Hand-over after the visit to the gift retailer

The customer sells first drones to families and teenagers. They want a folding camera quadcopter that senses obstacles and goes into a bag. Volume is 100,000 a year.

What they need:
- Folded, it goes into their existing pouch, 145 x 100 x 65 mm inside.
- It flies in living rooms. With the rotors turning it may be no more than 320 mm wide.
- Ready to fly, it weighs 130 g at most. It carries only its own camera.
- Supply is 3.7 V. Each of the four rotors lifts 0.48 N at full throttle. One charge gives 0.14 h of hover at 14.5 W.
- The owner swaps the battery without tools. It charges in 4 hours from the 5 V micro-B lead that is already in their gift box.
- Photos are 2048 x 1080, with a live picture on the phone. The camera tilts by hand from level to straight down, and must not touch the floor on landing at any tilt.
- It notices walls and people ahead, behind and on both sides.
- It folds and unfolds by hand. The arms stay put at both ends, in flight and in the bag.
- Blades get broken. The owner must be able to change one with a small screwdriver.
- Use is indoors and outdoors on calm, dry days. No rain.

The 2.4 GHz handset and the phone app come from their present range and aren't part of this job.

The maker moulds and assembles plastic toys. Two limits on his side: his moulds open along one line, and he accepts side slides only for faces that the buyer sees. Final assembly is by hand at benches with electric screwdrivers, so parts must lie in place by themselves until they are screwed down.

The designer's answer:

## What the pouch and one charge allow

I plan on a mass of 100 g, but a piece-by-piece estimate comes to about 115 g, so I size the drive for 115 g. Each rotor then hovers at 0.115 x 9.81 / 4 = 0.28 N, and the required 0.48 N is 1.7 times that.

Hover takes 14.5 W x 0.14 h = 2.0 Wh. A single 650 mAh lithium polymer cell holds 3.7 x 0.65 = 2.4 Wh, so a flight uses 84% of it.

The other load cases are:
- a blocked rotor
- a hard landing on a leg
- the push and pull of changing a propeller

## Four arms beside one body

| Choice | Option | At the brief's limits | Result |
|---|---|---|---|
| Folding | Front and rear arms side by side on one level | A 23 mm wide pod outside the front arm reaches 55 mm from the middle: 110 mm wide | Over 100, out |
| | Two levels, 22 mm apart | About 85 mm wide | Chosen |
| Rotor | 80 mm | Ideal hover power 1.36 W each | 29% more than at 103 mm, out |
| | 103 mm | 1.06 W each | Chosen |
| Motor | Upright in the pod | 20.2 mm can and 4 mm shaft against a 10.4 mm pod: with the same ground clearance the head rises by 14, to 69 mm overall | Over 65, out |
| | Lying along the arm, with an angle gear | Pod stays 10.4 mm deep | Chosen |

The arms turn on vertical pivots, the front ones at x ±24, y 17 and the rear ones at x ±24, y -43. The front arms sweep 121.5° rearward and the rear arms 105° forward. Folded, the top of a rear hub is 25.4 mm above the floor, just under the head's underside at 26.

The front arms carry legs that reach the floor, and two skids stand under the belly. The front legs swing through the place of the open rear arms, so the rear arms must fold first.

Open, neighbouring rotor axes are at least 126 mm apart, which leaves 23 mm between discs.

## Lift from a 10.4 mm deep pod

At 60% rotor efficiency, hover takes 1.06 / 0.6 = 1.8 W per rotor. At 7,500 rpm (785 rad/s) that is 2.3 mN m. The 8 mm coreless motor is rated at 1.2 mN m, so it can't drive this rotor directly.

A 9-tooth pinion and a 36-tooth crown gear give 4 to 1. With 85% gear efficiency:

| | Rotor needs | Motor needs | Motor gives |
|---|---|---|---|
| Hover, 7,500 rpm | 2.3 mN m | 0.7 mN m | 1.2 rated |
| Full, 9,800 rpm | 3.9 mN m | 1.15 mN m | 4.5 x (1 - 39.2/55) = 1.3 |

The margin at full lift is thin and needs 3.7 V at the motor.

The crown lies over the pinion with its teeth down. Lift and tooth force both push its boss against the lower bush, so the mesh depth sets itself. The 1.5 mm steel shaft runs in two flanged bronze bushes in one tube of the arm.

The shaft ends in a 1.1 mm square that drives the hub. Crush ribs grip it with an estimated 28 N, against 0.48 N of lift. Two blades swing freely on each hub and are flung out by rotation, so they fold along the arm in the pouch.

## Hinges that hold without a lock

The rotor's reaction tries to turn the arm about its pivot: 3.9 mN m at full lift, and 4.5 x 4 x 0.85 = 15 mN m if a rotor blocks. An acetal leaf beside each pivot rides over ridges on the arm's root. I estimate 45 mN m to move an arm off its stop, which is 0.6 N of finger push at the rotor.

A separate locking button would hold harder, but it adds parts at four hinges for a load that the leaf covers three times.

Lift bends the root with 0.48 x 74 = 36 N mm, which the faces above and below it carry. The edges of the arm slots are the end stops.

## Battery, leads and eyes

The pack slides out rearward between two rails, and a moulded tongue latches it. Two contact blades a pole, 7 A each, carry 14 A. The motors and boards draw 9 A at most, or 13.9 A with one motor blocked, which the controller stops. Charging at 0.26 A takes 0.65 / 0.26 = 2.5 h, plus the taper at the end.

Motor leads run along the arm, rise through its root beside the post and loop into the body as slack for the hinge. The sensor lead has a three-way plug and the Wi-Fi lead a four-way one, since their voltages differ.

The camera sits in a barrel on trunnions. Two squeezed O-rings hold its angle. The edge of the lens collar swings at a radius of √(8.2² + 3.83²) = 9.05 mm, so at its lowest, tilted about 65°, it is still 17.5 - 9.05 = 8.4 mm above the floor.

A box on the back holds four infrared emitters at right angles and one receiver. A second camera in the belly watches the ground.

## Pieces and how they are made

At 100,000 a year, moulds suit nearly every piece. Most walls are 0.9 to 1 mm, with about 1° of draft on most faces. The edges of the front arm slots, on which the mould halves close, lean 3°.

| Pieces | Material | Process and what it asks |
|---|---|---|
| Upper shell, lower shell, belly cover | ABS, painted | Moulded; the upper shell has one slide for its nose grille |
| Arms and their covers | ABS, painted | Moulded; channels open downward |
| Sensor cap, base, button | ABS | Moulded; slides for the cap's four eyes |
| Camera cradle and barrel halves | Black ABS | Moulded; slides for the cradle's side discs |
| Pack case and lid | ABS | Moulded, then welded |
| Pod caps | ABS, chrome plated | Moulded |
| Lamp lenses | Clear PC | Moulded in a polished cavity |
| Pinions, detent leaves | Acetal | Moulded |
| Crown gears | PA6 | Moulded; runs dry on acetal |
| Hubs, hub plates | ABS | Moulded |
| Blades, two hands | PP | Moulded; bends in a strike |
| Rotor shafts | Stainless steel 304 | Cold headed, knurled for the gear |
| Five circuit boards | FR4 | Etched, drilled and routed; parts soldered on |

Bought: motors, bushes, cell, camera modules, lamps, emitters, receiver, connectors, switch, heat-shrink sleeves, O-rings and tapping screws of 1.4 and 1.7 mm.

## Bench order and repairs

1. Press the bushes into each arm and glue its pod cap on. Then build it up upside down: shaft with gear, motor with pinion, the rubber ring behind it, cover, three screws. Push the propeller on last.
2. Screw the camera cradle and the flight board to the lower shell.
3. Turn it over, fit the rear leaves and arms, and close them in with the belly cover, in which a screw already holds the Wi-Fi board and crush ribs the contact board.
4. Turn it back, drop in the front leaves and stand the front arms on their half posts, which reach z 33. They stay there while the leads are soldered.
5. Put the upper shell on, with the button kept in it by two screws. Round sockets in the lower shell's nose locate it, and slots at the tail take up differences in length. Drive six screws from below.
6. Slide in the pack.

To change a blade, the owner pulls the propeller off and undoes the hub plate's two screws from below.

## Check against the brief

- **Pouch:** met. 128 x about 85 x 55 mm in 145 x 100 x 65, from the nose to the front pods, across the rear pods and up to the sensor box.
- **Width in flight:** met, 2 x (93.3 + 51.6) = 290 mm of the 320 allowed.
- **Mass:** about 115 g by estimate against 130, to be weighed.
- **0.48 N a rotor:** missed when the cell sags; at 3.7 V, to be tested. A climb can pull the cell down to 2.9 V, and lift then falls short of this: the motor gives 4.5 x (2.9/3.7 - 39.2/55) = 0.3 mN m of the 1.15 it needs. The motors must be wound for more speed per volt and the cell must sag less, since full lift at 2.9 V takes 9 x 3.7 / 2.9 = 11.5 A, which pulls the present cell lower still. With one motor blocked, the current then passes the contacts' 14 A.
- **0.14 h at 14.5 W:** the cell's nominal energy covers it, 2.0 of 2.4 Wh. That leaves out its sag at the 3.9 A of hover, which has to be worked out with the new cell; to be tested.
- **Battery swap:** met, no tools. The latch force is to be tested.
- **Charging in 4 h:** 2.5 h plus taper, to be tested. The pack must be out of the drone, because its charging socket is in the face that goes into the bay first.
- **Photos:** met by the module, 2048 x 1080. The live picture is smaller than that, the price of a general Wi-Fi module, and has yet to be tried with their phone app.
- **Tilt:** met, 0 to 90°, with at least 8.4 mm left under the lens collar.
- **Obstacles:** an emitter looks out on each of the four sides. Range is to be tested, also in sunlight, and one receiver serves all four. The box's ridges rise beside it to about 54 mm, over its tip at 53.7, so they shade it from level echoes on the left and right and must be lowered.
- **Folding:** by hand, met. The holding torque is to be tested, also after long storage, since the leaf stays slightly bent.
- **Blade change:** one screwdriver, met. Moulding tolerance spreads the hub's grip over about 16 to 36 N, so some propellers will pull off hard: the fit of ribs and square must be narrowed. If the owner holds the body, 36 N bends the arm's root with 36 x 74 = 2,700 N mm, 75 times what lift does. The root's strength has to be worked out for that, and the instructions must say to hold the pod.
- **Dry use:** not shown. The gears and vents have no seals, so hair and sand can get in. The arms' air slots and holes need a screen that still lets the motors cool.
- **Slides:** met, only on visible faces.
- **Parts that lie in place at the bench:** met, at the price of three more screws. The arms stand on their posts. The power button would drop out of the upper shell before that sits on the body, so the 4 mm heads of two screws reach 0.45 mm under its flange, 1.1 mm below it, which leaves its 0.25 mm travel free. The Wi-Fi and contact boards would fall from the belly cover as it is turned over onto the body. A screw holds the first. The second has 0.1 mm of play in its slots, so crush ribs there stand 0.68 mm apart and still grip a 0.8 mm board that comes 10% thin, at 0.72.
- **Legs:** I estimate 12 N at the foot before anything yields, to be tested. How fast a landing that allows must still be calculated.

## Weak climbs

The model that follows still has the present motors and cell. This holds up its release: the motors call for another cell and perhaps other contacts, so the winding, the cell and the contacts have to be worked out together.

design.py (build123d, millimetres) builds the pieces and their assembly, and ends with product, the parts list, where each made piece names the folder of its shop programs. Its other words: bodies: what moves as one, the first standing still; joins: how the copies of a body hold; joints: a tree, each at 0 in the pose drawn; flexible: thin and springy; stops: copies that meet at the end of a range; couples: gears, screws, belts and cables; followers: pushed along until they touch; cables: drawn only; order: each copy with the way it comes from, and how far; show: about six seconds of the product at work; bends: pressed aside as the other moves; limbs: a latch, tab or flap that bends as part of its piece; yearly: how many are made in a year; spec: the ratings, loads, sizes and flows of such a product; drives: what moves each axis; tools: tool points with their payload; balances: it walks, flies, swims or balances. Part 1 of 3:

FILE: design.py
"""Folding camera quadcopter: three shells, four geared arms, a tilting camera, an obstacle box and a slide-in pack."""
import functools
import math

from build123d import *

# The nose points to +y. Outlines are corners (x, y, radius), given for the right side.

# ---- mouldings and screws
WALL, DRAFT, LEAD_IN = 1.0, 1.0, 0.3
THIN_WALL, PACK_WALL, BLEND = 0.95, 0.9, 0.6  # the upper shell, the chin and the arms; the pack; the radius of outer edges
COVE, SHUT_OFF = 0.5, 3  # the radius where walls meet inside; the lean of an edge along which the mould's halves close
GATE_ROOM = 0.7  # for what is left of a gate
SMALL_SCREW, SMALL_PILOT, SMALL_CLEAR = 1.4, 1.1, 1.6
SCREW, PILOT, CLEAR, HEAD_ROOM = 1.7, 1.35, 1.9, 3.6
BOSS_D, TOWER_D, SOCKET_DEPTH = 3.6, 5.8, 1
SHELL_PLAY, TAIL_FLOAT = 0.2, 0.4  # the nose sockets locate the upper shell; those at the tail are slots, which take up the shells' difference in length

# ---- shells
BELLY_Z, BELLY_SEAM, TAIL_SEAM, HEAD_Z, HEAD_SEAM = 4, 8.6, 23, 26, 29.5
DECK_Z = 16.6  # roof of the pack's bay
SKIN_DRAFT = 2
SEAM_RAMP = (-8, -1)  # where the seam climbs from the tail's level to the head's
TAIL = [(0, -62.2, 60), (12.9, -60.6, 2.6), (17.5, -48.5, 25), (19, -28, 100)]
HEAD = [(31, 12.4, 2.6), (28.1, 54.3, 16), (0, 66, 45)]
PLAN = [*TAIL, (20, 3.2, 1.5), *HEAD]
TRAY = [(16, -0.1, 0), *HEAD]
WAIST = [(19.8, 3, 10), (18.4, 20, 50), (17.4, 35.6, 3)]
BELLY = [(0, -62.9, 90), (17.8, -61, 5), (30.8, -50.7, 2), (30.8, -38.5, 2), (19.1, -30, 0.6), *WAIST]
LUG_POCKET = [(18.5, -35, 0.8), (17.5, -48.5, 20), (13.6, -59, 0.8), (17.9, -59, 2), (29.3, -50, 1.6), (29.3, -39.3, 0.8), (20.3, -32.7, 0.8)]
LUG_TOP = [(19.3, TAIL_SEAM), (33, 21.4)]  # x, z
CHIN = [(38, HEAD_Z), (64, 28.4)]  # y, z
TAIL_FACE = [(-63, 23.6), (-52.5, 38.2)]  # y, z
# The back: y, half width, height at the centre, fall to the edge.
BACK = [(-64, 14.5, 32.6, 3.4), (-54, 16.6, 36.4, 3.8), (-44, 18.5, 39.6, 4.6), (-32, 19.4, 42.7, 5.4), (-19, 19.9, 44.6, 6), (-4, 20.4, 45.7, 6),
        (12, 21, 45.9, 5.6), (27, 21.5, 45, 4.8), (40, 22, 43, 4), (50, 22.5, 40.2, 3), (58, 23, 37.4, 2), (65, 23, 34.8, 1.4)]
BACK_ARCH = [(-1, 1), (-0.92, 0.52), (-0.78, 0.24), (-0.45, 0.06), (0, 0)]  # share of the half width, share of the fall
# A shoulder: y, inner x, outer x, height of its edges, height of its crest.
SHOULDER = [(-3, 16.4, 31.8, 41.4, 46.8), (6, 16.4, 31.6, 41.6, 47.1), (16, 16.4, 31.2, 41.5, 47.2), (27, 16.4, 30.4, 40.6, 46.7), (37, 16.4, 29.8, 39.4, 45.7),
            (45, 16.4, 29, 38, 44.2), (51, 16.4, 27.8, 36.6, 42.5), (55, 16.4, 26.2, 35.2, 40.1), (60, 16.4, 23.4, 32.8, 35.4)]
SHOULDER_ARCH = [(0, 0), (0.13, 0.46), (0.31, 0.9), (0.5, 1), (0.7, 0.9), (0.88, 0.56), (1, 0)]  # share of the width, share of the rise
SHOULDER_END = [(-2.5, 39), (8, 48.2)]  # y, z
HEAD_FLANK = (20, 44)  # x, y: the radius inside a shoulder runs from the waist to the lamp's collar
CREASE_X, CREASE_DEPTH = 11.2, 0.2
GRILLE_Z, GRILLE_PITCH, GRILLE_SLOT, GRILLE_HALF, GRILLE_DEPTH = 32.4, 1.6, 0.8, 21.3, 0.3
FRAME_WIDE, FRAME_PROUD, TAIL_BLEND = 0.9, 0.3, 1.5
LAMP_AT, LAMP_TURN, LAMP_LONG, LAMP_WIDE, LAMP_Z = (21.9, 49.2), 112, 11.6, 5.2, 36.2
LAMP_WEB = [(24, 43.6), (33, 43.6), (33, 60), (20, 60), (20, 54)]  # joins the lens's collar to the wall
BUTTON_Y, BUTTON_D, BUTTON_FLANGE_Z, BUTTON_TRAVEL, BUTTON_FREE = -30.8, 8.6, 38.6, 0.25, 0.4
BUTTON_SCREW, BUTTON_SCREW_Z = (6.85, BUTTON_Y), 36.5  # the heads of two screws keep the button in while the upper shell is turned over
NOSE_SCREW, TAIL_SCREW, BELLY_SCREW = (20, 37), (8, -47), (12.5, 28.5)
SKID_X, SKID_WIDE = 14.5, 1.8
SKID = [(-22, BELLY_Z + 0.5, 0), (-28, 0, 5), (-34.6, 0, 1.5), (-35.4, BELLY_Z + 0.5, 0)]  # y, z, radius
VENT_COUNT, VENT_PITCH, VENT_LONG, VENT_WIDE, VENT_ROWS = 7, 3.8, 14.4, 2.7, (-34, -18, -2)
WIFI_VENT_Y, WIFI_VENT_LONG = 14, 6

# ---- arms: x runs from the pivot to the rotor, z from the pod's underside
ARM_L, ARM_HALF, ARM_H = 74, 5.25, 10.4
FRONT = dict(pivot=(24, 17), z=27.8, open=31, folded=-90.5, aside=2.5, root=(1.8, 8.2), step=(17.6, 22.8), slant=-36, crest=11.2, rise=(38, 45), stop=(8.8, 12.5, 1.1), brace=(65, 13.5, 0.9), leaf_z=29.7)
REAR = dict(pivot=(24, -43), z=5.8, open=-20.5, folded=84.5, aside=0, root=(2.9, 10.7), step=(17, 20), slant=36, crest=12.5, rise=(9, 45), stop=(6.4, 10, 3.5), brace=(-51, 9.2, 1.5), leaf_z=11.4)
POST_D, EYE_D, HINGE_PLAY = 4, 4.2, 0.1
POST_JOINT = 33  # a front arm stands on the lower shell's half of its post, which the upper shell's half meets here
# The detent: one of two ridges on the root bends an acetal leaf by 0.7 as it passes its tooth, and by 0.25 at the stop; 45 mN m moves the arm off
LEAF, LEAF_AT, LEAF_SPAN, TOOTH_H = (1, 21.2, 5), 6.15, 18.4, 0.85
DETENT_R, DETENT_LEAD, RAMP, TIP_R = 6.05, 6.2, 50, 0.25
BULKHEAD_X, LEAD_Z = 10.6, 1.6  # takes the end stops' push, and holds the motor's leads
LEAD_HOLE_X = 3.95
ARM_VENT_D, ARM_VENT_PITCH, ARM_VENT_ROWS, ARM_VENT_X = 2, 4, 4.4, 50
POD_D, POD_DRAFT = 18, 4
EAR_AT, EAR_D, EAR_Z, EAR_FOOT = 9.1, 4.8, 2.1, 2
EAR = [(2.25, EAR_Z), (2.15, 6, 3), (1.45, 7.6, 3), (1.35, 9.9)]  # radius, z, blend
COVER_START, COVER_SCREW_X, COVER_PLAY = BULKHEAD_X + WALL / 2 + GATE_ROOM, 27, 0.15  # the cover is gated at its root end, which stands off the bulkhead
COVER_RIB, COVER_RIB_Z, COVER_RING_R, LEDGE_R = 1.05, 3, 7.1, 7.4
LEG_AT, LEG_TOP, LEG_FOOT = 2.9, (9.4, 6.6), (6.6, 5)
TUBE_D, TUBE_Z, CAP_D, CAP_TOP = 5, (6.1, 12.4), 16, 12.9

# ---- rotor drive
MOTOR_D, MOTOR_L, MOTOR_SHAFT, MOTOR_OUT, MOTOR_NOSE = 8, 20.2, 1, 4, 3
MOTOR_X, MOTOR_Z, SADDLES = 66, 5.2, (50, 63)
MOTOR_RING, MOTOR_RING_GAP = (5, 1.5), 1.2  # bore and cord; squeezed by a fifth, it holds the can against its front stops
MOTOR_BACK = MOTOR_X - MOTOR_L
MODULE, PINION_TEETH, CROWN_TEETH, PINION_SHIFT, BACKLASH = 0.35, 9, 36, 0.4, 0.13
PINION_TIP, PINION_ROOT, PINION_L, PINION_GAP = 2.02, 1.24, 3, 0.7
# The crown lies over the pinion, teeth down: lift and the teeth's own push both hold its boss against the lower bush, where it meshes as drawn (contact ratio 1.2).
CROWN_FACE, CROWN_Z, CROWN_TIP, CROWN_ROOT, CROWN_BOSS = (6.1, 7), 2.1, MOTOR_Z + 1.4, MOTOR_Z + 2.17, 3.2
CROWN_WEB, CROWN_CUP_R, CROWN_FLOOR = 0.8, 2.85, 5.3  # a cup round the bearing tube joins the web to the boss
SHAFT_D, SHAFT_L, SHAFT_HEAD = 1.5, 16.4, (2.4, 0.8)
# A square that passes through the bushes drives the propeller. Four crush ribs in the hub's bore grip its flats: it goes on and off with about 28 N, and stops on the shaft's tip.
STUB, STUB_CORNER, STUB_Z, STUB_PLAY = 1.1, 0.25, 11.1, 0.06
GRIP_RIB_D, GRIP_RIB_L, GRIP_PRESS = 0.3, 2.5, 0.09
BUSH_D, BUSH_L, BUSH_FLANGE, BUSH_BORE = 3, 2.5, (4, 0.5), 1.54
PRESS, SHAFT_PRESS, END_FLOAT = 0.04, 0.02, 0.1  # at rest the shaft's head sinks onto a pad of the cover, and the teeth still have play
PAD_Z, THRUST_Z = CROWN_Z - SHAFT_HEAD[1] - END_FLOAT, TUBE_Z[0] - BUSH_FLANGE[1] - 0.02
RATIO = CROWN_TEETH / PINION_TEETH

# ---- propellers
HUB_HALF, HUB_NECK, HUB_DOT, PIVOT_AT, PIVOT_D = 3.4, 3.8, 1.8, 5.8, 3
PIVOT_PLAY, BLADE_PLAY = 0.1, 0.07  # a side; all play lets a tip sink by 1.3, and it passes 2.1 over a rear arm
NECK_Z, PLATE_Z, PLATE_T, HUB_Z, HUB_TOP = 13.2, 14.3, 1.1, 18.4, 19.6
ROOT_HALF, ROOT_L, BLADE_FOLD, PARKED, BLADE_EDGE = 3.3, 9.2, 93, 55.5, 0.6
# A blade: distance from its pivot, leading edge, trailing edge, twist, thickness, height of its middle.
BLADE = [(3.8, 3, 3, 8, 1.7, 16.8), (7, 4.9, 4.7, 15, 1.5, 16.6), (10.7, 6, 6.2, 21, 1.3, 16.4), (15.5, 5.7, 6.4, 21, 1.2, 16.2),
         (24, 4.9, 5.8, 19, 1.1, 16), (35, 4, 4.5, 15.5, 1, 15.7), (45.7, 3.1, 3.1, 13, 0.9, 15.5)]
CAMBER = 0.04  # share of the chord

# ---- obstacle box
BOX_Y, BOX_WIDE, BOX_LONG, BOX_Z, BOX_DRAFT = -3.6, 27.6, 34.6, 43, 1.5
BOX_TOP = [(20, 51.7), (-9, 51.7), (-23, 50.7)]  # y, z
RIDGE_X = 8.6
RIDGE = [(-18.5, 0.9, 50.9), (-11, 2.6, 52.7), (-3, 3.3, 54), (4, 3.5, 54.7), (9.6, 3.5, 55), (14, 3.5, 55)]  # y, half width, crest
RIDGE_FRONT = [(13.9, 51), (9.3, 55.6)]  # y, z
EYE_Z, SIDE_EYE_D, TOP_EYE_D, TOP_EYE_RING = 48, 3.3, 3.6, 5.6
RECEIVER_D, RECEIVER_H, SLEEVE_T, SLEEVE_MOUTH = 4.6, 8.2, 0.25, 2.1
BOX_SCREWS = [(8.6, 5), (-8.6, -13)]
BOX_LEAD_AT = (-7, 6)
BOX_GATE_Y, BASE_GATE_X = -8, 11.6  # the cap is gated under its right rim and the base under its right rail
IR_BOARD, IR_BOARD_Z = (22.4, 24, 0.8), 44.7

# ---- camera
TILT_AT, TILT = (0, 46, 17.5), 90
BARREL_R, BARREL_HALF, TRUNNION_D, TRUNNION_END = 7.5, 8.2, 4, 10.6
CRADLE_HALF, CRADLE_GAP, CRADLE_Y = 14.2, 9, (36.2, 53.6)
CRADLE_SIDE = [(54.5, 12.6, 0), (47, 9.4, 10), (39, 10.4, 4), (35.5, 14, 0)]  # y, z, radius
CRADLE_DISC, CRADLE_TOP = 8.4, 29  # its outline holds at this height, and narrows downward
CRADLE_SCREW, CRADLE_CORED = (11.5, 39), 20.6
LENS_D, LENS_BOSS, LENS_Y = 5.6, 8, 8.2
CAMERA_BASE, CAMERA_BASE_T, CAMERA_H, CAMERA_PLAY, CAMERA_SCREW_X = 8, 2, 5, 0.05, 5.7
FIN_X, FIN_T, FIN_R, CAMERA_LEAD_X = (1.4, 3.4), 1.2, 9, -1.8
DOWN_CAMERA_Y = 23

# ---- pack and boards
PACK_HALF, PACK_Z, PACK_FRONT, BAY_PLAY = 14.3, (5.1, 16.4), 6, 0.25
RAIL_Z, RAIL_Y, RAIL_LEAD_IN = 7.2, (-60.3, PACK_FRONT - 1.5), 4
CELL, CELL_Y, CELL_PLAY, CELL_EDGE = (25, 43, 8), -23.9, 0.15, 0.6  # an 802540 pouch, and 3 for its protection board
CELL_Z, CELL_WALL_Z = PACK_Z[0] + PACK_WALL, 12  # taped flat to the floor between two walls, with 1.5 over it to swell
LATCH_ROOT, LATCH_END, LATCH_HALF, LATCH_T, LATCH_LIFT = CELL_Y - CELL[1] / 2 - CELL_PLAY - WALL, -59.3, 7.5, 1, 5.9  # 3.5 to 5 N on the tab free the barbs
LATCH_HINGE = LATCH_ROOT - PACK_WALL / 2  # it bends from where the radius at its root ends
BARB_X, BARB_Y, BARB_H = (5.3, 7.3), -58.6, 0.95
TAB_HALF, TAB_Y, TAB_Z, FINGER_ROOM = 4.4, (-58.8, -53), 2.2, 7
PLUG_X, PLUG_Z, PLUG_PITCH, PLUG_BODY, PLUG_BLADE, USB_X = -5.5, 10.8, 2.5, (10.4, 4.4), (0.6, 2.4), 6.6
PLUG_POLES = ["GND", "GND", "VBAT", "VBAT"]  # from left to right
PACK_BOARD, PACK_BOARD_Y = (25.6, 9, 0.8), 1.6
CONTACT_BOARD, CONTACT_BOARD_Y = (25.6, 10.6, 0.8), 8.2
FLIGHT_BOARD, FLIGHT_Y, FLIGHT_Z, FLIGHT_SCREWS = (31, 48, 0.8), -14, 24, (12, 20.5)
WIFI_BOARD, WIFI_Y, WIFI_Z, WIFI_SCREW = (31, 18, 0.8), 24.8, 11, (13, 22)
RING_SQUEEZED, SPIGOT_D, WASHER_HEAD = 0.8, 2.6, 4  # the flight board floats between two rings on each spigot, and the screw's head stops on that
SPIGOT_Z = FLIGHT_Z + FLIGHT_BOARD[2] + RING_SQUEEZED
SWITCH_H, PLUG_H, BOARD_CORNER, BOARD_SLOT, BOARD_PRESS = 5, 6, 1, 0.9, 0.12
VOLTS, RAISED_VOLTS, PEAK_AMPS, PACK_AMPS = 3.7, 4, 9, 16
MOTOR_LEAD, POWER_LEAD, LAMP_LEAD, SIGNAL_LEAD, COAX = 0.7, 1.4, 0.6, 0.4, 1.1

SIDES = (1, -1)


def tan(degrees):
    return math.tan(math.radians(degrees))


def pair(x, y):
    return [(side * x, y) for side in SIDES]


def both(half):
    """A whole outline from its right half."""
    return [*half, *((-x, y, r) for x, y, r in half[::-1] if x)]


def oblong(x0, x1, y0, y1, r=0):
    return [(x0, y0, r), (x1, y0, r), (x1, y1, r), (x0, y1, r)]


def outline(corners, inset=0, z=0):
    """The closed line through rounded corners, moved in by inset, at height z."""
    points = [Vector(c[0], c[1], z) for c in corners]
    hand = math.copysign(1, sum(a.cross(b).Z for a, b in zip(points, points[1:] + points[:1])))
    bends = []
    for before, here, after, corner in zip(points[-1:] + points, points, points[1:] + points[:1], corners):
        a, b = (here - before).normalized(), (after - here).normalized()
        turn = math.atan2(a.cross(b).Z, a.dot(b)) * hand
        way, inward = math.copysign(1, turn), Vector(0, 0, hand).cross(a + b).normalized()
        tip = here + inward * (inset / math.cos(turn / 2))
        r = max(corner[2] - inset * way, 0.2) if len(corner) > 2 and corner[2] else 0
        run = r * math.tan(abs(turn) / 2)
        bends.append((tip - a * run, tip + inward * (way * r * (1 / math.cos(turn / 2) - 1)), tip + b * run))
    edges = []
    for bend, following in zip(bends, bends[1:] + bends[:1]):
        if (bend[0] - bend[2]).length > 1e-6:
            edges.append(Edge.make_three_point_arc(*bend))
        if (bend[2] - following[0]).length > 1e-6:
            edges.append(Edge.make_line(bend[2], following[0]))
    return Wire(edges)


def prism(corners, z0, z1, draft=DRAFT, inset=0):
    """An outline drawn from z0 up or down to z1, narrowing by the draft."""
    if not draft:
        return Solid.extrude(Face(outline(corners, inset, z0)), (0, 0, z1 - z0))
    return Solid.make_loft([outline(corners, inset, z0), outline(corners, inset + abs(z1 - z0) * tan(draft), z1)], ruled=True)


def peg(at, d, z0, z1, draft=0.5):
    """A round boss or core pin, d across at z0, narrowing toward z1."""
    base, high = Plane((*at, z0), x_dir=(1, 0, 0), z_dir=(0, 0, z1 - z0)), abs(z1 - z0)
    return Solid.make_cone(d / 2, d / 2 - high * tan(draft), high, base) if draft else Solid.make_cylinder(d / 2, high, base)


def lead_in(at, d, z, way, size=LEAD_IN):
    """The chamfer at the mouth of a bore that runs up (1) or down (-1) from z."""
    return peg(at, d + 2 * size, z, z + way * (size + 0.1), 45)


def across(profile, x0=-60, x1=60):
    """A side profile (y, z), drawn across from x0 to x1."""
    return prism(profile, x0, x1, 0).transform_shape(Plane.YZ.reverse_transform)


def along(profile, y0=-80, y1=80):
    """A profile (x, z), drawn along from y0 to y1."""
    return prism(profile, -y1, -y0, 0).transform_shape(Plane.XZ.reverse_transform)


def facing(shape, plane):
    """A feature that was drawn up z, laid along a plane's normal."""
    return shape.transform_shape(plane.reverse_transform)


def twin(*shapes):
    """Features of the right side, with those of the left."""
    return [*shapes, *(s.mirror(Plane.YZ) for s in shapes)]


def corner(room, edge):
    """Whether a room's edge is an inside corner of the walls round it."""
    at = edge @ 0.5
    a, b = (face.normal_at(at) for face in room.faces() if edge in face.edges())
    return a.get_angle(b) > 30 and not room.is_inside(at + (a - b) * 0.05)


def coved(room, way, radius=COVE):
    """A room whose roof (1) or floor (-1) meets its walls in a radius."""
    room = room.solid()
    walls = {edge for face in room.faces() if abs(face.normal_at().Z) < 0.1 for edge in face.edges()}
    return room.fillet(radius, [edge for face in room.faces() if face.normal_at().Z * way > 0.1 for edge in face.edges() if edge in walls])


def height(line, at):
    """The height of a straight line ((a, z), (b, z)) at a place."""
    (a, za), (b, zb) = line
    return za + (zb - za) * (at - a) / (b - a)


def shifted(line, by):
    """A straight line, moved square to itself toward its upper side."""
    (a, za), (b, zb) = line
    lift = by * math.hypot(b - a, zb - za) / abs(b - a)
    return [(a, za + lift), (b, zb + lift)]


def swung(arm, angle, x, y):
    """Where a point of a right arm lies in plan at an angle."""
    point = Vector(x, y).rotate(Axis.Z, angle)
    return arm["pivot"][0] + point.X, arm["pivot"][1] + point.Y


def evenly(rows, count=15):
    """Rows at even steps of their first column, on curves through the given ones that never overshoot."""
    rates = [[(v - u) / (b[0] - a[0]) for u, v in zip(a, b)] for a, b in zip(rows, rows[1:])]
    slopes = [rates[0], *([2 * p * q / (p + q) if p * q > 0 else 0 for p, q in zip(a, b)] for a, b in zip(rates, rates[1:])), rates[-1]]
    out = []
    for n in range(count):
        at = rows[0][0] + (rows[-1][0] - rows[0][0]) * n / (count - 1)
        k = sum(row[0] < at for row in rows[1:-1])
        step = rows[k + 1][0] - rows[k][0]
        t = (at - rows[k][0]) / step
        out.append([(1 - t) ** 2 * ((1 + 2 * t) * a + t * step * p) + t**2 * ((3 - 2 * t) * b + (t - 1) * step * q) for a, b, p, q in zip(rows[k], rows[k + 1], slopes[k], slopes[k + 1])])
    return out


# ---- the skin
def arch(points, y, floor=20):
    """A section: a curve through points (x, z), closed by straight sides."""
    curve = [Vector(x, y, z) for x, z in points]
    feet = [curve[-1], Vector(curve[-1].X, y, floor), Vector(curve[0].X, y, floor), curve[0]]
    return Wire([Edge.make_spline(curve, parameters=list(range(len(curve)))), *(Edge.make_line(a, b) for a, b in zip(feet, feet[1:]))])


def steepness(rows, k, column):
    a, b = rows[max(k - 1, 0)], rows[min(k + 1, len(rows) - 1)]
    return math.hypot(1, (b[column] - a[column]) / (b[0] - a[0]))


@functools.cache
def back(wall=0):
    rows, shares = evenly(BACK, 12), BACK_ARCH + [(-u, v) for u, v in BACK_ARCH[-2::-1]]
    return Solid.make_loft([arch([(u * (half - 0.9 * wall), top - wall * steepness(rows, k, 2) - v * (fall - 0.45 * wall)) for u, v in shares], y)
                            for k, (y, half, top, fall) in enumerate(rows)])


def shoulder(wall=0):
    rows, sections = evenly(SHOULDER, 18), []
    for k, (y, x0, x1, edge, crest) in enumerate(rows):
        steep = wall * steepness(rows, k, 4)
        x0, x1, edge, crest = x0 + wall, x1 - 0.9 * wall, edge - 0.6 * steep, crest - steep
        sections.append(arch([(x0 + u * (x1 - x0), edge + v * (crest - edge)) for u, v in SHOULDER_ARCH], y, 21))
    end = shifted(SHOULDER_END, -wall)
    return Solid.make_loft(sections) - across([(-9, 10), (end[0][0], 10), *end, (end[1][0], 60), (-9, 60)])


@functools.cache
def skin(wall=0):
    """The upper shell as a solid body; with wall, the room inside it."""
    roof = back(wall).fuse(*twin(shoulder(wall)))
    face = shifted(TAIL_FACE, -wall)
    plan = prism(both(PLAN), TAIL_SEAM - wall, 50, SKIN_DRAFT, wall * (1 - tan(SKIN_DRAFT)))
    body = ((roof & plan) - across([*face, (face[1][0], 60), (face[0][0], 60)])).solid()
    return body if wall else body.fillet(TAIL_BLEND, [tail_facet(body).edges().sort_by(Axis.Z)[-1]])


def tail_facet(body):
    (y0, z0), (y1, z1) = TAIL_FACE
    return max(body.faces().filter_by(GeomType.PLANE), key=lambda f: f.normal_at().dot(Vector(0, z0 - z1, y1 - y0)))


def upper_room():
    """The hollow of the upper shell: back, tail and shoulders meet the walls in a radius."""
    room = skin(THIN_WALL)
    roof = room.faces().filter_by(lambda f: f.normal_at().Z > 0.5).sort_by(SortBy.AREA)[-1]
    room = room.fillet(COVE, [edge for face in (roof, tail_facet(room)) for edge in face.edges() if corner(room, edge)])
    flank = prism(oblong(HEAD_FLANK[0], 40, 0, HEAD_FLANK[1]), 10, 60, 0)
    side = (room & flank).solid()
    eaves = side.edges().filter_by(lambda e: e.bounding_box().min.Z > HEAD_SEAM).sort_by(Axis.X)[-2:].sort_by(SortBy.LENGTH)[-1]
    return room.cut(*twin(flank)).fuse(*twin(side.fillet(COVE, [eaves])))


def back_height(x, y):
    return back().find_intersection_points(Axis((x, y, 60), (0, 0, -1)))[0][0].Z


def under_seam(lift=0):
    """All that lies below the seam between the upper and the lower shell."""
    return across([(-90, -10), (-90, TAIL_SEAM + lift), (SEAM_RAMP[0], TAIL_SEAM + lift), (SEAM_RAMP[1], HEAD_SEAM + lift), (90, HEAD_SEAM + lift), (90, -10)])


def under_chin(lift=0, half=60):
    return across([(-20, -10), (-20, HEAD_Z + lift), *((y, z + lift) for y, z in CHIN), (CHIN[1][0], -10)], -half, half)


def arm_slot(arm, lean=DRAFT, reach=24):
    """The room that an arm's root sweeps; its two edges are the end stops, and meet the root's flanks just under their blend."""
    first, last = sorted((arm["open"], arm["folded"]))
    right, left = arm["aside"] - ARM_HALF, arm["aside"] + ARM_HALF
    fan = [swung(arm, first, 7, right), swung(arm, first, reach, right), swung(arm, (first + last) / 2, reach, 0),
           swung(arm, last, reach, left), swung(arm, last, 4, left), swung(arm, (first + last) / 2, -1, 0)]
    return prism(fan, arm["z"], cheeks(arm)[1], lean, -0.02 - (arm["root"][1] - BLEND) * (tan(lean) - tan(DRAFT)))


def cheeks(arm):
    """The heights of the faces below and above an arm's root."""
    return arm["z"] + arm["root"][0] - HINGE_PLAY, arm["z"] + arm["root"][1] + HINGE_PLAY


def about_pivot(arm, angle, shape):
    return shape.rotate(Axis.Z, angle).translate((*arm["pivot"], 0))


def hinge_post(arm, foot, top):
    """Pivot post, the two ribs that brace it and hold the root down, and the rib behind the open stop."""
    (low, high), (angle, long, rib), (x0, x1, thick) = cheeks(arm), arm["brace"], arm["stop"]
    away = math.copysign(1, arm["open"] - arm["folded"])
    flank = arm["aside"] + away * (ARM_HALF + 0.2)
    return [peg(arm["pivot"], POST_D, foot + LEAD_IN, top, -0.6) + peg(arm["pivot"], POST_D, foot + LEAD_IN, foot, 45),
            *(about_pivot(arm, turn, prism(oblong(1, reach, -rib / 2, rib / 2), high, top, -0.6)) for turn, reach in ((180, LEAF_AT + 0.5), (angle, long))),
            about_pivot(arm, arm["open"], prism(oblong(x0, x1, flank, flank + away * thick), low + 0.1, top, -0.6))]


def leaf_seats(arm, root):
    """Two blocks that reach to root, and the slot in them that takes the ends of a detent leaf."""
    (x, y), (thick, long, high), z = arm["pivot"], LEAF, arm["leaf_z"]
    near, far = x - LEAF_AT, x - LEAF_AT - thick
    mouth, floor = (z + high, z) if root < z else (z, z + high)
    blocks = [prism(oblong(far - 1.05, near + 1.25, y + side * LEAF_SPAN / 2, y + side * (long / 2 + 1.2)), mouth, root, -0.6) for side in SIDES]
    return blocks, prism(oblong(far - 0.02, near + 0.2, y - long / 2 - 0.1, y + long / 2 + 0.1), floor, 2 * mouth - floor, -0.5)


def lamp_outline(grow=0):
    half, r = LAMP_LONG / 2 + grow, LAMP_WIDE / 2 + grow
    corners = [(-half, -r, r), (0, -r - 0.25, 20), (half, -r + 0.9, r - 0.9), (half, r - 0.9, r - 0.9), (0, r + 0.25, 20), (-half, r, r)]
    turned = [Vector(x, y).rotate(Axis.Z, LAMP_TURN) for x, y, _ in corners]
    return [(LAMP_AT[0] + p.X, LAMP_AT[1] + p.Y, c[2] * 0.92) for p, c in zip(turned, corners)]


def box_outline(corner=1.7):
    return oblong(-BOX_WIDE / 2, BOX_WIDE / 2, BOX_Y - BOX_LONG / 2, BOX_Y + BOX_LONG / 2, corner)


def box_window(x=10.9, y=14, r=4):
    """Through the box's base and its seat, clear of the two screws: the way of the sensor's lead and plug."""
    half = [(-x, y, r), (5.4, y, 1), (5.4, 5.6, 1), (x, 5.6, 1)]
    return prism([(side * u, BOX_Y + side * v, bend) for side in SIDES for u, v, bend in half], BOX_Z - 2, IR_BOARD_Z, 0)


def crease(y0, y1):
    """A fine groove in the back that runs out at y1."""
    stations = [y0 + (y1 - y0) * k / 5 for k in range(6)]
    tips = [back_height(CREASE_X, y) - CREASE_DEPTH * depth for y, depth in zip(stations, (1, 1, 1, 0.9, 0.5, -0.6))]
    return Solid.make_loft([Wire.make_polygon([(CREASE_X, y, z), (CREASE_X + 1, y, z + 1), (CREASE_X - 1, y, z + 1)]) for y, z in zip(stations, tips)])


def grille_field(grow=0):
    half = GRILLE_PITCH + GRILLE_SLOT / 2 + 0.1 + grow
    return along(oblong(-GRILLE_HALF - grow, GRILLE_HALF + grow, GRILLE_Z - half, GRILLE_Z + half, 1.5 + grow), 52, 66)


def nose(inset):
    return prism(both(PLAN), TAIL_SEAM, 40, SKIN_DRAFT, inset)


def grille_frame():
    """The raised rim round the slots."""
    return ((grille_field(FRAME_WIDE) & nose(-FRAME_PROUD)) - grille_field()) - nose(WALL / 2)


def grille():
    """Three slots round the nose."""
    field = grille_field(-0.05) - nose(GRILLE_DEPTH)
    return [prism(oblong(-30, 30, 50, 70), z - GRILLE_SLOT / 2, z + GRILLE_SLOT / 2, 0) & field for z in (GRILLE_Z - GRILLE_PITCH, GRILLE_Z, GRILLE_Z + GRILLE_PITCH)]


def make_upper_shell():
    x, y = FRONT["pivot"]
    button = (0, BUTTON_Y)
    with BuildPart() as fittings:
        add(prism(box_outline(), BOX_Z - WALL, 50, -DRAFT, -WALL - 0.1))
        add(peg(button, BUTTON_D + 2.4, BUTTON_FLANGE_Z + BUTTON_FREE, 50, -DRAFT))
        add(twin(peg(BUTTON_SCREW, SPIGOT_D, BUTTON_SCREW_Z, 50, -0.5), prism(oblong(5, BUTTON_SCREW[0], BUTTON_Y - 1.2, BUTTON_Y + 1.2), BUTTON_FLANGE_Z + BUTTON_FREE, 50, -DRAFT)))
        add(twin(prism(lamp_outline(WALL), LAMP_Z, 50, -0.7), prism(LAMP_WEB, LAMP_Z, 50, -DRAFT), *hinge_post(FRONT, POST_JOINT, 50)))
        add(twin(prism(oblong(x - LEAF_AT - 1.6, x - LEAF_AT - 0.2, y - 0.45, y + 0.45), FRONT["leaf_z"] + LEAF[2] + 0.2, 50, -0.6)))  # keeps the leaf down
        add(twin(*(peg(at, BOSS_D, HEAD_SEAM - SOCKET_DEPTH, 50, -0.7) for at in (NOSE_SCREW, TAIL_SCREW))))
        add(skin(WALL / 2), mode=Mode.INTERSECT)
    with BuildPart() as shell:
        add(skin())
        add(grille_frame())
        add(upper_room(), mode=Mode.SUBTRACT)
        add(under_seam(), mode=Mode.SUBTRACT)
        add(twin(arm_slot(FRONT, SHUT_OFF)), mode=Mode.SUBTRACT)
        add(fittings.part)
        add(prism(box_outline(), BOX_Z, 50, -DRAFT, -0.1), mode=Mode.SUBTRACT)
        add(twin(prism(lamp_outline(0.05), LAMP_Z - 1, 50, 0.5)), mode=Mode.SUBTRACT)
        add(twin(crease(BOX_Y + 15, 40), crease(BOX_Y - 15, -49)), mode=Mode.SUBTRACT)
        add(grille(), mode=Mode.SUBTRACT)
        add(peg(button, BUTTON_D + 0.4, BUTTON_FLANGE_Z, 50, 0.5), mode=Mode.SUBTRACT)
        add(prism(oblong(-0.7, 0.7, BUTTON_Y + 3, BUTTON_Y + 6.5), BUTTON_FLANGE_Z, BUTTON_FLANGE_Z + 2.4), mode=Mode.SUBTRACT)  # the button's keyway
        add([peg(at, CLEAR, BOX_Z - 2, BOX_Z + 1, 0) for at in BOX_SCREWS], mode=Mode.SUBTRACT)
        add(twin(peg(BUTTON_SCREW, SMALL_PILOT, BUTTON_SCREW_Z, BUTTON_SCREW_Z + 5.2, 0)), mode=Mode.SUBTRACT)
        add(box_window(12, 15.5, 2), mode=Mode.SUBTRACT)
        add(prism(oblong(10, BOX_WIDE / 2 + 0.05, BOX_GATE_Y - 2.5, BOX_GATE_Y + 2.5, 0.5), BOX_Z - 2, BOX_Z + 0.5, 0), mode=Mode.SUBTRACT)  # open under the gates of the box's cap and base
        add(twin(*(peg(at, PILOT, 28, top, 0) for at, top in ((FRONT["pivot"], PIVOT_SEAT + 9.2), (NOSE_SCREW, SHELL_SEAT + 7.2), (TAIL_SCREW, SHELL_SEAT + 7.2)))), mode=Mode.SUBTRACT)
    return shell.part


HEAD_INSET = (HEAD_SEAM - TAIL_SEAM) * tan(SKIN_DRAFT)
BELLY_INSET = (HEAD_SEAM - BELLY_SEAM) * tan(DRAFT)
WELL = [*TAIL, *WAIST]
DECK_WINDOW = both([(15.4, 11.5, 2), (15.4, 25.5, 1), (9.5, 25.5, 1), (9.5, 32.5, 2)])
DECK_LIGHTENING = [both([(12.5, -42.8, 1), (12.5, -37.6, 1), (9, -37.6, 1), (9, -31.2, 1), (13.8, -31.2, 1), (13.8, 3.2, 1), (9, 3.2, 1), (9, 8.5, 1)]), oblong(-11, 11, -58.3, -51.4, 2)]
SHELL_SEAT, LUG_SEAT = (seam - SOCKET_DEPTH - WALL for seam in (HEAD_SEAM, BELLY_SEAM))  # where the screw heads bear
PIVOT_SEAT = HEAD_SEAM - WALL


def rear_lead_way():
    """From a lug's pocket up into the well."""
    return prism(oblong(14.6, 20, -38.6, -35.2), DECK_Z - 1, DECK_Z + 4.4, 3)


def bay_mouth():
    """The tail is open for the pack: wider toward the seam, in both shells."""
    return prism(oblong(-PACK_HALF, PACK_HALF, -70, -57), BELLY_Z + WALL, BELLY_SEAM + 1, -SHUT_OFF, -BAY_PLAY)


def over_lug(lift=0):
    return along([*((x, z + lift) for x, z in LUG_TOP), (LUG_TOP[1][0], 40), (LUG_TOP[0][0], 40)], -70, -25)


def lug_room():
    """The hollow over a rear arm's root."""
    (x0, z0), (x1, z1) = LUG_TOP
    roof = along([(0, z0 - WALL), (x0, z0 - WALL, 40), (x1, z1 - WALL), (x1, 40), (0, 40)], -70, -25)
    return coved(prism(LUG_POCKET, DECK_Z - 1, TAIL_SEAM) - roof, 1)


def tray(wall=0):
    return prism(both(TRAY), HEAD_SEAM + wall, HEAD_Z - 1, SKIN_DRAFT, HEAD_INSET + wall) - under_chin(wall)


def well(wall=WALL):
    """The room over the deck."""
    return prism(both(WELL), HEAD_SEAM + 1, DECK_Z + wall, inset=wall - 0.08)


def slotted(at, d, longer, z0, z1, draft):
    """A core pin that is longer along y than it is wide."""
    x, y = at
    return prism(oblong(x - d / 2, x + d / 2, y - (d + longer) / 2, y + (d + longer) / 2, d / 2), z0, z1, draft) if longer else peg(at, d, z0, z1, draft)


def screw_way(at, under, seat, socket_d, top, play=0.1, longer=0):
    """Head room from below, the shank's hole, and the socket that locates the boss above."""
    return [peg(at, HEAD_ROOM, seat, under - 0.5, -0.5), slotted(at, CLEAR, longer, seat - 1, top, 0), slotted(at, socket_d + play, longer, top - SOCKET_DEPTH, top + 0.5, -2)]


def flight_screws():
    return [(x, FLIGHT_Y + side * FLIGHT_SCREWS[1]) for side in SIDES for x, _ in pair(*FLIGHT_SCREWS)]


def make_lower_shell():
    low, high = cheeks(REAR)
    _, tilt_y, tilt_z = TILT_AT
    cradle_floor = height(CHIN, CRADLE_SCREW[1])
    with BuildPart() as shell:
        add(prism(both(BELLY), HEAD_SEAM, BELLY_SEAM))
        add(under_seam(), mode=Mode.INTERSECT)
        add(twin(over_lug()), mode=Mode.SUBTRACT)
        add(tray())
        add([coved(tray(THIN_WALL), -1), coved(well(), -1)], mode=Mode.SUBTRACT)
        add(coved(prism(both(BELLY), BELLY_SEAM - 1, DECK_Z, 0.5, BELLY_INSET + WALL - 0.03), 1), mode=Mode.SUBTRACT)
        add(twin(lug_room()), mode=Mode.SUBTRACT)
        add(twin(arm_slot(REAR), rear_lead_way()), mode=Mode.SUBTRACT)
        add(prism(oblong(-PACK_HALF, PACK_HALF, -66, -57), BELLY_SEAM - 1, DECK_Z, 0.5, -BAY_PLAY - 0.08), mode=Mode.SUBTRACT)  # mouth of the bay
        add([prism(window, DECK_Z - 1, DECK_Z + 2, 0) for window in (DECK_WINDOW, *DECK_LIGHTENING)], mode=Mode.SUBTRACT)
        # bosses and ribs
        lug, head = prism(both(BELLY), HEAD_SEAM, 0, inset=WALL / 2) - over_lug(-WALL / 2), tray(WALL / 2).fuse(well(WALL / 2), prism(oblong(0, 25, 0, 35), HEAD_SEAM, 40, 0))
        add(twin(*(feature & lug for feature in hinge_post(REAR, low - SOCKET_DEPTH, TAIL_SEAM - WALL / 2))))
        (rear_blocks, rear_slot), (front_blocks, front_slot) = leaf_seats(REAR, TAIL_SEAM - WALL / 2), leaf_seats(FRONT, DECK_Z + 0.5)
        add(twin(*((block & lug) - well() - rear_slot for block in rear_blocks), *((block & head) - front_slot for block in front_blocks)))
        add(twin(*(peg(at, TOWER_D + 0.4, HEAD_SEAM, HEAD_Z + 0.5, -DRAFT) for at in (FRONT["pivot"], NOSE_SCREW))))
        add(twin(peg(TAIL_SCREW, TOWER_D, HEAD_SEAM, DECK_Z + 0.5, -0.5), peg(BELLY_SCREW, BOSS_D, WIFI_Z + WIFI_BOARD[2], DECK_Z + 0.5, -DRAFT)))
        add(twin(peg(FRONT["pivot"], POST_D, POST_JOINT - LEAD_IN, HEAD_SEAM - 0.5, -0.5) + peg(FRONT["pivot"], POST_D, POST_JOINT - LEAD_IN, POST_JOINT, 45)))
        add([peg(at, 3.8, FLIGHT_Z - RING_SQUEEZED, DECK_Z + 0.5, -0.5) + peg(at, SPIGOT_D, FLIGHT_Z - RING_SQUEEZED, SPIGOT_Z) for at in flight_screws()])
        add(twin(peg(CRADLE_SCREW, 3.6, cradle_floor + 1.4, cradle_floor + 0.5, -DRAFT)))
        add(twin(prism(oblong(CRADLE_GAP + 0.1, CRADLE_GAP + 1.2, tilt_y - 1.95, tilt_y + 1.95), HEAD_Z + 1.2, tilt_z + TRUNNION_D / 2 + 0.1, 0.5)))  # keep the trunnions down
        add(prism(oblong(FIN_X[0] - 0.5, FIN_X[1] + 0.5, tilt_y + FIN_T / 2, tilt_y + FIN_T / 2 + 1.2), HEAD_Z + 1.4, tilt_z + BARREL_R + 0.3, 0))  # the camera's lower stop
        add(twin(*screw_way(NOSE_SCREW, HEAD_Z, SHELL_SEAT, BOSS_D, HEAD_SEAM, SHELL_PLAY), *screw_way(TAIL_SCREW, DECK_Z, SHELL_SEAT, BOSS_D, HEAD_SEAM, SHELL_PLAY, TAIL_FLOAT)), mode=Mode.SUBTRACT)
        add(twin(peg(FRONT["pivot"], HEAD_ROOM, PIVOT_SEAT, HEAD_Z - 0.5, -0.5), peg(FRONT["pivot"], CLEAR, PIVOT_SEAT - 1, POST_JOINT + 1, -0.6)), mode=Mode.SUBTRACT)
        add(twin(peg(REAR["pivot"], PILOT, low - 2, LUG_SEAT + 7.2, 0), peg(BELLY_SCREW, PILOT, WIFI_Z, DECK_Z + 0.1, 0)), mode=Mode.SUBTRACT)
        add([peg(at, SMALL_PILOT + 0.05, SPIGOT_Z, DECK_Z + WALL + 1.5) for at in flight_screws()], mode=Mode.SUBTRACT)
        add(twin(peg(CRADLE_SCREW, SMALL_CLEAR, HEAD_Z - 1, HEAD_SEAM, 0)), mode=Mode.SUBTRACT)
        add(prism(oblong(-7, 7, 35.8, 45, 1), HEAD_Z - 1, HEAD_SEAM, 0), mode=Mode.SUBTRACT)  # way of the camera's lead
        add(prism(oblong(-7.5, 7.5, 49, 53.4, 1), HEAD_Z - 1, HEAD_SEAM, 0), mode=Mode.SUBTRACT)  # air comes in over the camera
    return shell.part


def belly(wall=0):
    """The belly cover as a solid body; with wall, the room inside it."""
    inset, floor = BELLY_INSET + wall, BELLY_Z + wall
    edge = 1 - 0.55 * wall
    rings = [outline(both(BELLY), inset - 0.03 * wall, BELLY_SEAM + wall), outline(both(BELLY), inset + 0.12, floor + edge), outline(both(BELLY), inset + 0.12 + edge, floor)]
    prow = shifted([(30, BELLY_Z - 1), (37, BELLY_SEAM - 0.5)], wall)
    return Solid.make_loft(rings, ruled=True) - across([*prow, (prow[1][0], 0), (prow[0][0], 0)])


def flow_seat():
    """Three walls, with a ledge on each, square the flow camera's base; its lead leaves by the open side."""
    half, floor, ledge = CAMERA_BASE / 2 + CAMERA_PLAY, BELLY_Z + WALL / 2, BELLY_Z + 0.3 + CAMERA_H - CAMERA_BASE_T
    walls = prism(oblong(1 - half, half + WALL, -half - WALL, half + WALL), ledge + 1.5, floor, -0.5, 0.08) - prism(oblong(-6, half, -half, half), ledge, ledge + 2, -0.5) - prism(oblong(-6, half, -half, half), ledge, 0, 0.5)
    ledges = [prism(oblong(LENS_D / 2 + 0.2, half + 0.5, -0.5, 0.5), ledge, floor, -0.5).rotate(Axis.Z, turn) for turn in (0, 90, -90)]
    return walls.fuse(*ledges).translate((0, DOWN_CAMERA_Y, 0))


def rail():
    """Guides the pack, with a lead-in at the tail and a radius along both sides of its root."""
    floor, inner, lean = BELLY_Z + WALL, PACK_HALF + BAY_PLAY - 0.04, (RAIL_Z - BELLY_Z - WALL) * tan(DRAFT)
    outer, mouth = inner + WALL, RAIL_Y[0] - 0.2
    section = [(inner - 0.6, floor - 0.2), (inner - 0.6, floor), (inner, floor, COVE), (inner + lean, RAIL_Z), (outer - lean, RAIL_Z), (outer, floor, COVE), (outer + 0.6, floor), (outer + 0.6, floor - 0.2)]
    return along(section, *RAIL_Y) - prism([(inner + 0.6, mouth), (inner - 0.6, mouth + RAIL_LEAD_IN), (inner - 2, mouth + RAIL_LEAD_IN), (inner - 2, mouth)], floor - 1, RAIL_Z + 1, -DRAFT)


def make_belly_cover():
    floor = BELLY_Z + WALL
    slot_x, slot_y = CONTACT_BOARD[0] / 2, CONTACT_BOARD_Y + CONTACT_BOARD[2] / 2
    with BuildPart() as cover:
        add(belly())
        add(belly(WALL), mode=Mode.SUBTRACT)
        add(bay_mouth(), mode=Mode.SUBTRACT)
        add(twin(across(SKID, SKID_X - SKID_WIDE / 2, SKID_X + SKID_WIDE / 2) & prism(oblong(SKID_X - SKID_WIDE / 2, SKID_X + SKID_WIDE / 2, -40, -20), floor, -1, 4, 0.02)))
        # rails, towers, vents and seats
        add(twin(rail()))
        add(twin(peg(REAR["pivot"], TOWER_D + 0.4, BELLY_SEAM, floor - 0.5, -DRAFT), peg(BELLY_SCREW, TOWER_D - 0.2, WIFI_Z, floor - 0.4, -DRAFT)))
        add(peg(WIFI_SCREW, 3.2, WIFI_Z, floor - 0.5, -DRAFT))  # its screw holds the Wi-Fi board while the cover is turned over
        add(peg(WIFI_SCREW, SMALL_PILOT, WIFI_Z, floor + 0.5, 0), mode=Mode.SUBTRACT)
        add(twin(prism(oblong(slot_x - 1.5, slot_x + 1.2, PACK_FRONT + 0.02, slot_y + 1.7), floor - 0.5, 14, 0.5)))  # hold the contact board and stop the pack
        add(twin(prism(oblong(slot_x - 2, slot_x + 0.1, slot_y - BOARD_SLOT / 2, slot_y + BOARD_SLOT / 2), PLUG_Z - CONTACT_BOARD[1] / 2, 15, -0.5)), mode=Mode.SUBTRACT)
        ribs = [(slot_x - 0.7, slot_y + side * (CONTACT_BOARD[2] - BOARD_PRESS + GRIP_RIB_D) / 2) for side in SIDES]
        add(twin(*(peg(at, GRIP_RIB_D, floor + 0.3, 9, 0) + peg(at, GRIP_RIB_D, 9, 9.2, 30) for at in ribs)))  # crushed by the contact board, which they grip
        add(twin(about_pivot(REAR, 180, prism(oblong(LEAF_AT + 0.2, LEAF_AT + 2.8, -0.5, 0.5), REAR["leaf_z"] - 0.2, floor - 0.5, -0.6))))  # keeps the leaf up
        add(flow_seat())
        add(peg((0, DOWN_CAMERA_Y), LENS_D + 0.1, BELLY_Z - 1, WIFI_Z, 0), mode=Mode.SUBTRACT)
        add(twin(*screw_way(REAR["pivot"], BELLY_Z, LUG_SEAT, POST_D, BELLY_SEAM), *screw_way(BELLY_SCREW, BELLY_Z, WIFI_Z - WALL, BOSS_D, WIFI_Z)[:2]), mode=Mode.SUBTRACT)
        with BuildSketch(Plane.XY.offset(BELLY_Z - 1)):
            with Locations(*((0, y) for y in VENT_ROWS)):
                with GridLocations(VENT_PITCH, 0, VENT_COUNT, 1):
                    SlotOverall(VENT_LONG, VENT_WIDE, rotation=90)
            with Locations((0, WIFI_VENT_Y)):
                with GridLocations(VENT_PITCH, 0, VENT_COUNT, 1):
                    SlotOverall(WIFI_VENT_LONG, VENT_WIDE, rotation=90)
            with Locations(*pair(*TAIL_SCREW)):
                Circle(HEAD_ROOM / 2)  # with the pack out, a driver reaches the tail screws
            with Locations((0, BARB_Y - 0.15)):
                Rectangle(2 * BARB_X[1] + 1, 3.4, align=(Align.CENTER, Align.MIN))  # the pack's barbs catch here
            with Locations((0, TAB_Y[1] + FINGER_ROOM)):
                RectangleRounded(2 * TAB_HALF + 1, 24, 2.5, align=(Align.CENTER, Align.MAX))  # a fingertip hooks the tab from ahead
        extrude(amount=WALL + 1.5, mode=Mode.SUBTRACT)
    return cover.part


def lamp_room(wall=1.15):
    """The hollow of a lens, as wide as the lamp."""
    return prism(lamp_outline(-wall), LAMP_Z - 1.5, 48, 0.7) & shoulder(wall)


def make_lamp_lens_right():
    with BuildPart() as lens:
        add(prism(lamp_outline(), LAMP_Z - 1, 50, 0.5))
        add(shoulder().translate((0, 0, 0.15)), mode=Mode.INTERSECT)
        add(lamp_room(), mode=Mode.SUBTRACT)
    return lens.part


def make_lamp_lens_left():
    with BuildPart() as lens:
        add(mirror(make_lamp_lens_right(), Plane.YZ, mode=Mode.PRIVATE))
    return lens.part


def over_button(lift=0):
    """All that lies over the button's face, which slopes with the back."""
    return across([*((y, back_height(0, BUTTON_Y + y) + 0.1 + lift) for y in (-6, 6)), (6, 50), (-6, 50)])


def make_power_button():
    foot = FLIGHT_Z + FLIGHT_BOARD[2] + SWITCH_H
    with BuildPart() as button:
        add(peg((0, 0), BUTTON_D, BUTTON_FLANGE_Z - 0.5, 46, 0.5))
        add(over_button(), mode=Mode.SUBTRACT)
        add(peg((0, 0), BUTTON_D + 2, BUTTON_FLANGE_Z - WALL, BUTTON_FLANGE_Z))
        add(prism(oblong(-0.5, 0.5, 3.5, 5.1), BUTTON_FLANGE_Z - 0.5, BUTTON_FLANGE_Z + 1.8))  # key
        add(peg((0, 0), BUTTON_D - 2 * WALL, BUTTON_FLANGE_Z - 2, 46) - over_button(-WALL), mode=Mode.SUBTRACT)
        for wide, long in ((1.7, 0.45), (0.45, 1.7)):  # cross-shaped stem
            add(prism(oblong(-wide, wide, -long, long), foot, back_height(0, BUTTON_Y) - 0.5, -0.5))
    return button.part


# ---- arms
def arm_outline(arm):
    r, right, left = ARM_HALF, arm["aside"] - ARM_HALF, arm["aside"] + ARM_HALF
    if not arm["aside"]:
        return [(-r, -r, r), (ARM_L, -r, 0), (ARM_L, r, 0), (-r, r, r)]
    heel = r * tan(30)
    return [(-r, -r, r), (2.5, -r, 7), (8, right, 7), (ARM_L, right, 0), (ARM_L, left, 0), (-r + (left - heel) / tan(30), left, 7), (-r, heel, r)]


def under_arm(arm, lift=0):
    """All that lies below an arm's lower edge."""
    return along([(-20, -40), (-20, arm["root"][0] + lift), (arm["rise"][0], arm["root"][0] + lift), (arm["rise"][1], lift), (100, lift), (100, -40)], -30, 30)


def over_arm(arm, wall=0):
    """All that lies over an arm's top; the step up from its root runs aslant."""
    root, (start, end) = arm["root"][1] - wall, arm["step"]
    profile = [(-40, 30), (-40, root), (start + 0.5 * wall, root, 2), (end + 0.5 * wall, arm["crest"] - wall, 4), (ARM_L - 11, ARM_H - wall), (120, ARM_H - wall), (120, 30)]
    way = Vector(tan(arm["slant"]), 1, 0) * 20
    return Solid.extrude(facing(Face(outline(profile)), Plane.XZ).translate(Vector(0, arm["aside"], 0) - way), way * 2)


def arm_body(arm, wall=0):
    """Beam and pod as a solid body; with wall, the room inside."""
    beam = (prism(arm_outline(arm), -1, 15, inset=wall - tan(DRAFT)) - over_arm(arm, wall)).solid()
    pod = peg((ARM_L, arm["aside"]), POD_D - 2 * wall + 2 * tan(POD_DRAFT), -1, ARM_H - wall, POD_DRAFT)
    rims = [face.edges().sort_by(Axis.Z)[1:] for face in beam.faces() if abs(face.normal_at().Z) < 0.1 and face.center().X < ARM_L - 1]
    beam = beam.fillet(COVE if wall else BLEND, [edge for rim in rims for edge in rim if edge.bounding_box().min.Z > 0])
    return beam + (coved(pod, 1) if wall else pod)


def ears(y=0):
    return [(ARM_L, y + side * EAR_AT) for side in SIDES]


def ear_notches(y):
    return [peg(at, EAR_D + 0.2, -1, EAR_Z, 0) for at in ears(y)]


def motor_seat(y=0):
    """The saddles of arm and cover centre the can."""
    return facing(peg((y, MOTOR_Z), MOTOR_D - PRESS, MOTOR_BACK, MOTOR_X, 0), Plane.YZ)


def cover_floor(arm, x):
    """The height of an arm's lower edge."""
    return height([(arm["rise"][0], arm["root"][0]), (arm["rise"][1], 0)], min(max(x, arm["rise"][0]), arm["rise"][1]))


def roof_height(arm, x):
    """The height of the middle of an arm's roof."""
    return height([(arm["step"][1], arm["crest"]), (ARM_L - 11, ARM_H)], x) - WALL / 2


def cover_screw_seat(arm):
    return cover_floor(arm, COVER_SCREW_X) + 1.3


def tooth(tip, high):
    """A detent tooth's outline, pointing along x."""
    blunt = TIP_R * (1 / math.cos(math.radians(RAMP)) - 1)
    half = (high + blunt) / tan(RAMP)
    return [(tip - high, -half, 0), (tip + blunt, 0, TIP_R), (tip - high, half, 0)]

def cross_wall(x, y, foot, notch, notch_top):
    """A wall across an arm's channel, with a notch for the leads."""
    return prism(oblong(x - 0.47, x + 0.47, y - 6, y + 6), foot, 13, -0.5) - prism(oblong(x - 1, x + 1, y - notch, y + notch), notch_top, 0, -DRAFT)


def arm_vents(y):
    return [peg((ARM_VENT_X + at.position.X, y + at.position.Y), ARM_VENT_D, ARM_H - 2.2, 14, -0.5) for at in GridLocations(ARM_VENT_PITCH, ARM_VENT_ROWS, 6, 2).local_locations]


def make_detent_leaf():
    """; its tooth points along +x."""
    thick, long, high = LEAF
    with BuildPart() as leaf:
        add(prism(oblong(-thick, 0, -long / 2, long / 2), 0, high, 0.5, -0.02))
        add(prism(tooth(TOOTH_H, TOOTH_H + 0.4), 0, high, 0.5))
    return leaf.part


@functools.cache
def right_arm(front):
    arm = FRONT if front else REAR
    y, (low, high), roof = arm["aside"], arm["root"], ARM_H - WALL / 2
    rotor, way = (ARM_L, y), math.copysign(DETENT_LEAD, arm["open"] - arm["folded"])
    detent, inside, stop_x = prism(tooth(DETENT_R, 1.3), low, high - 0.4, 0.5), arm_body(arm, WALL / 2), MOTOR_BACK - MOTOR_RING_GAP
    ear = turned([(0, EAR_Z), *EAR, (0, EAR[-1][1])])
    with BuildPart() as part:
        add(arm_body(arm))
        with Locations(*ears(y)):
            add(ear)
        add([detent.rotate(Axis.Z, angle) for angle in (180 - arm["open"] + way, 180 - arm["folded"] - way)])
        add([arm_body(arm, THIN_WALL), under_arm(arm)], mode=Mode.SUBTRACT)
        add(ear_notches(y), mode=Mode.SUBTRACT)
        # eye with its webs, bulkhead, bearing tube, saddles and stops of the motor, screw boss
        add(peg((0, 0), EYE_D + 2.1, low, high - 0.5, -0.6))
        add([prism(oblong(2.5, 7, -0.45, 0.45), low, high, -0.5).rotate(Axis.Z, angle) & inside for angle in (90, 180, 270)])
        add(cross_wall(BULKHEAD_X, y, low, 1.1, low + LEAD_Z + 0.6) & inside)
        add(cross_wall(stop_x - 0.5, y, WALL + 0.4, 1.9, MOTOR_Z + 1.7) & inside)
        add([peg(rotor, TUBE_D, TUBE_Z[0], roof, -0.5), peg(rotor, TUBE_D, TUBE_Z[1], roof, -0.5)])
        add([prism(oblong(x - 0.45, x + 0.45, y - 4.5, y + 4.5), MOTOR_Z + 2.2, roof_height(arm, x), -0.5) for x in SADDLES])
        add([prism(oblong(MOTOR_X + 0.06, MOTOR_X + 1, y + side * 2.6, y + side * 4.6), WALL, roof, -0.6) for side in SIDES])
        if front:  # the leg's cover bears on this ledge and on the motor's stops
            add((prism(oblong(ARM_L, ARM_L + 10, y - 4.5, y + 4.5), WALL, ARM_H - 3, -0.5) & inside) - peg(rotor, 2 * LEDGE_R + 0.15, 0, ARM_H))
        add(peg((COVER_SCREW_X, y), 3.2, cover_screw_seat(arm) + WALL, arm["crest"] - 0.7, -0.5))
        add(motor_seat(y), mode=Mode.SUBTRACT)
        add([peg((0, 0), EYE_D, low - 0.5, 15, -0.6), peg(rotor, SHAFT_D + 0.7, 0, 15, 0)], mode=Mode.SUBTRACT)
        add([peg(rotor, BUSH_D - PRESS, end - way * 0.5, end + way * (BUSH_L - 0.4), 0) for end, way in zip(TUBE_Z, SIDES)], mode=Mode.SUBTRACT)
        add([lead_in((0, 0), EYE_D + 0.1, high, -1), *(lead_in(rotor, BUSH_D - PRESS, end, way) for end, way in zip(TUBE_Z, SIDES))], mode=Mode.SUBTRACT)
        add([peg(at, SMALL_PILOT, 0, EAR_Z + 4.3, 0) for at in ears(y)], mode=Mode.SUBTRACT)
        add(peg((COVER_SCREW_X, y), SMALL_PILOT, 0, cover_screw_seat(arm) + 5.7, 0), mode=Mode.SUBTRACT)
        with BuildSketch(Plane.XY.offset(high - 1.5)):
            with Locations((LEAD_HOLE_X, 0)):
                SlotOverall(2.8, 1.3, rotation=90)
        extrude(amount=2, mode=Mode.SUBTRACT)
        add(arm_vents(y), mode=Mode.SUBTRACT)
    return part.part


def mirrored(shape, plane=Plane.XZ):
    with BuildPart() as part:
        add(shape.mirror(plane))
    return part.part


def make_front_arm_right():
    return right_arm(True)


def make_front_arm_left():
    return mirrored(right_arm(True))


def make_rear_arm_right():
    return right_arm(False)


def make_rear_arm_left():
    return mirrored(right_arm(False))


def leg(wall=0):
    """A front leg; with wall, the room inside."""
    ends = ((0.5 + wall, LEG_TOP), (0.9 - FRONT["z"] + 0.6 * wall, LEG_FOOT), (wall - FRONT["z"], (LEG_FOOT[0] - 1.4 + wall, LEG_FOOT[1] - 1.4 + wall)))
    return Solid.make_loft([outline(oblong(ARM_L + LEG_AT - long / 2, ARM_L + LEG_AT + long / 2, -wide / 2, wide / 2, wide / 2), wall, z) for z, (long, wide) in ends], ruled=True)


def cover_rib(x0, x1, y0, y1):
    return prism(oblong(ARM_L + x0, ARM_L + x1, y0, y1), COVER_RIB_Z, WALL / 2, -0.5)
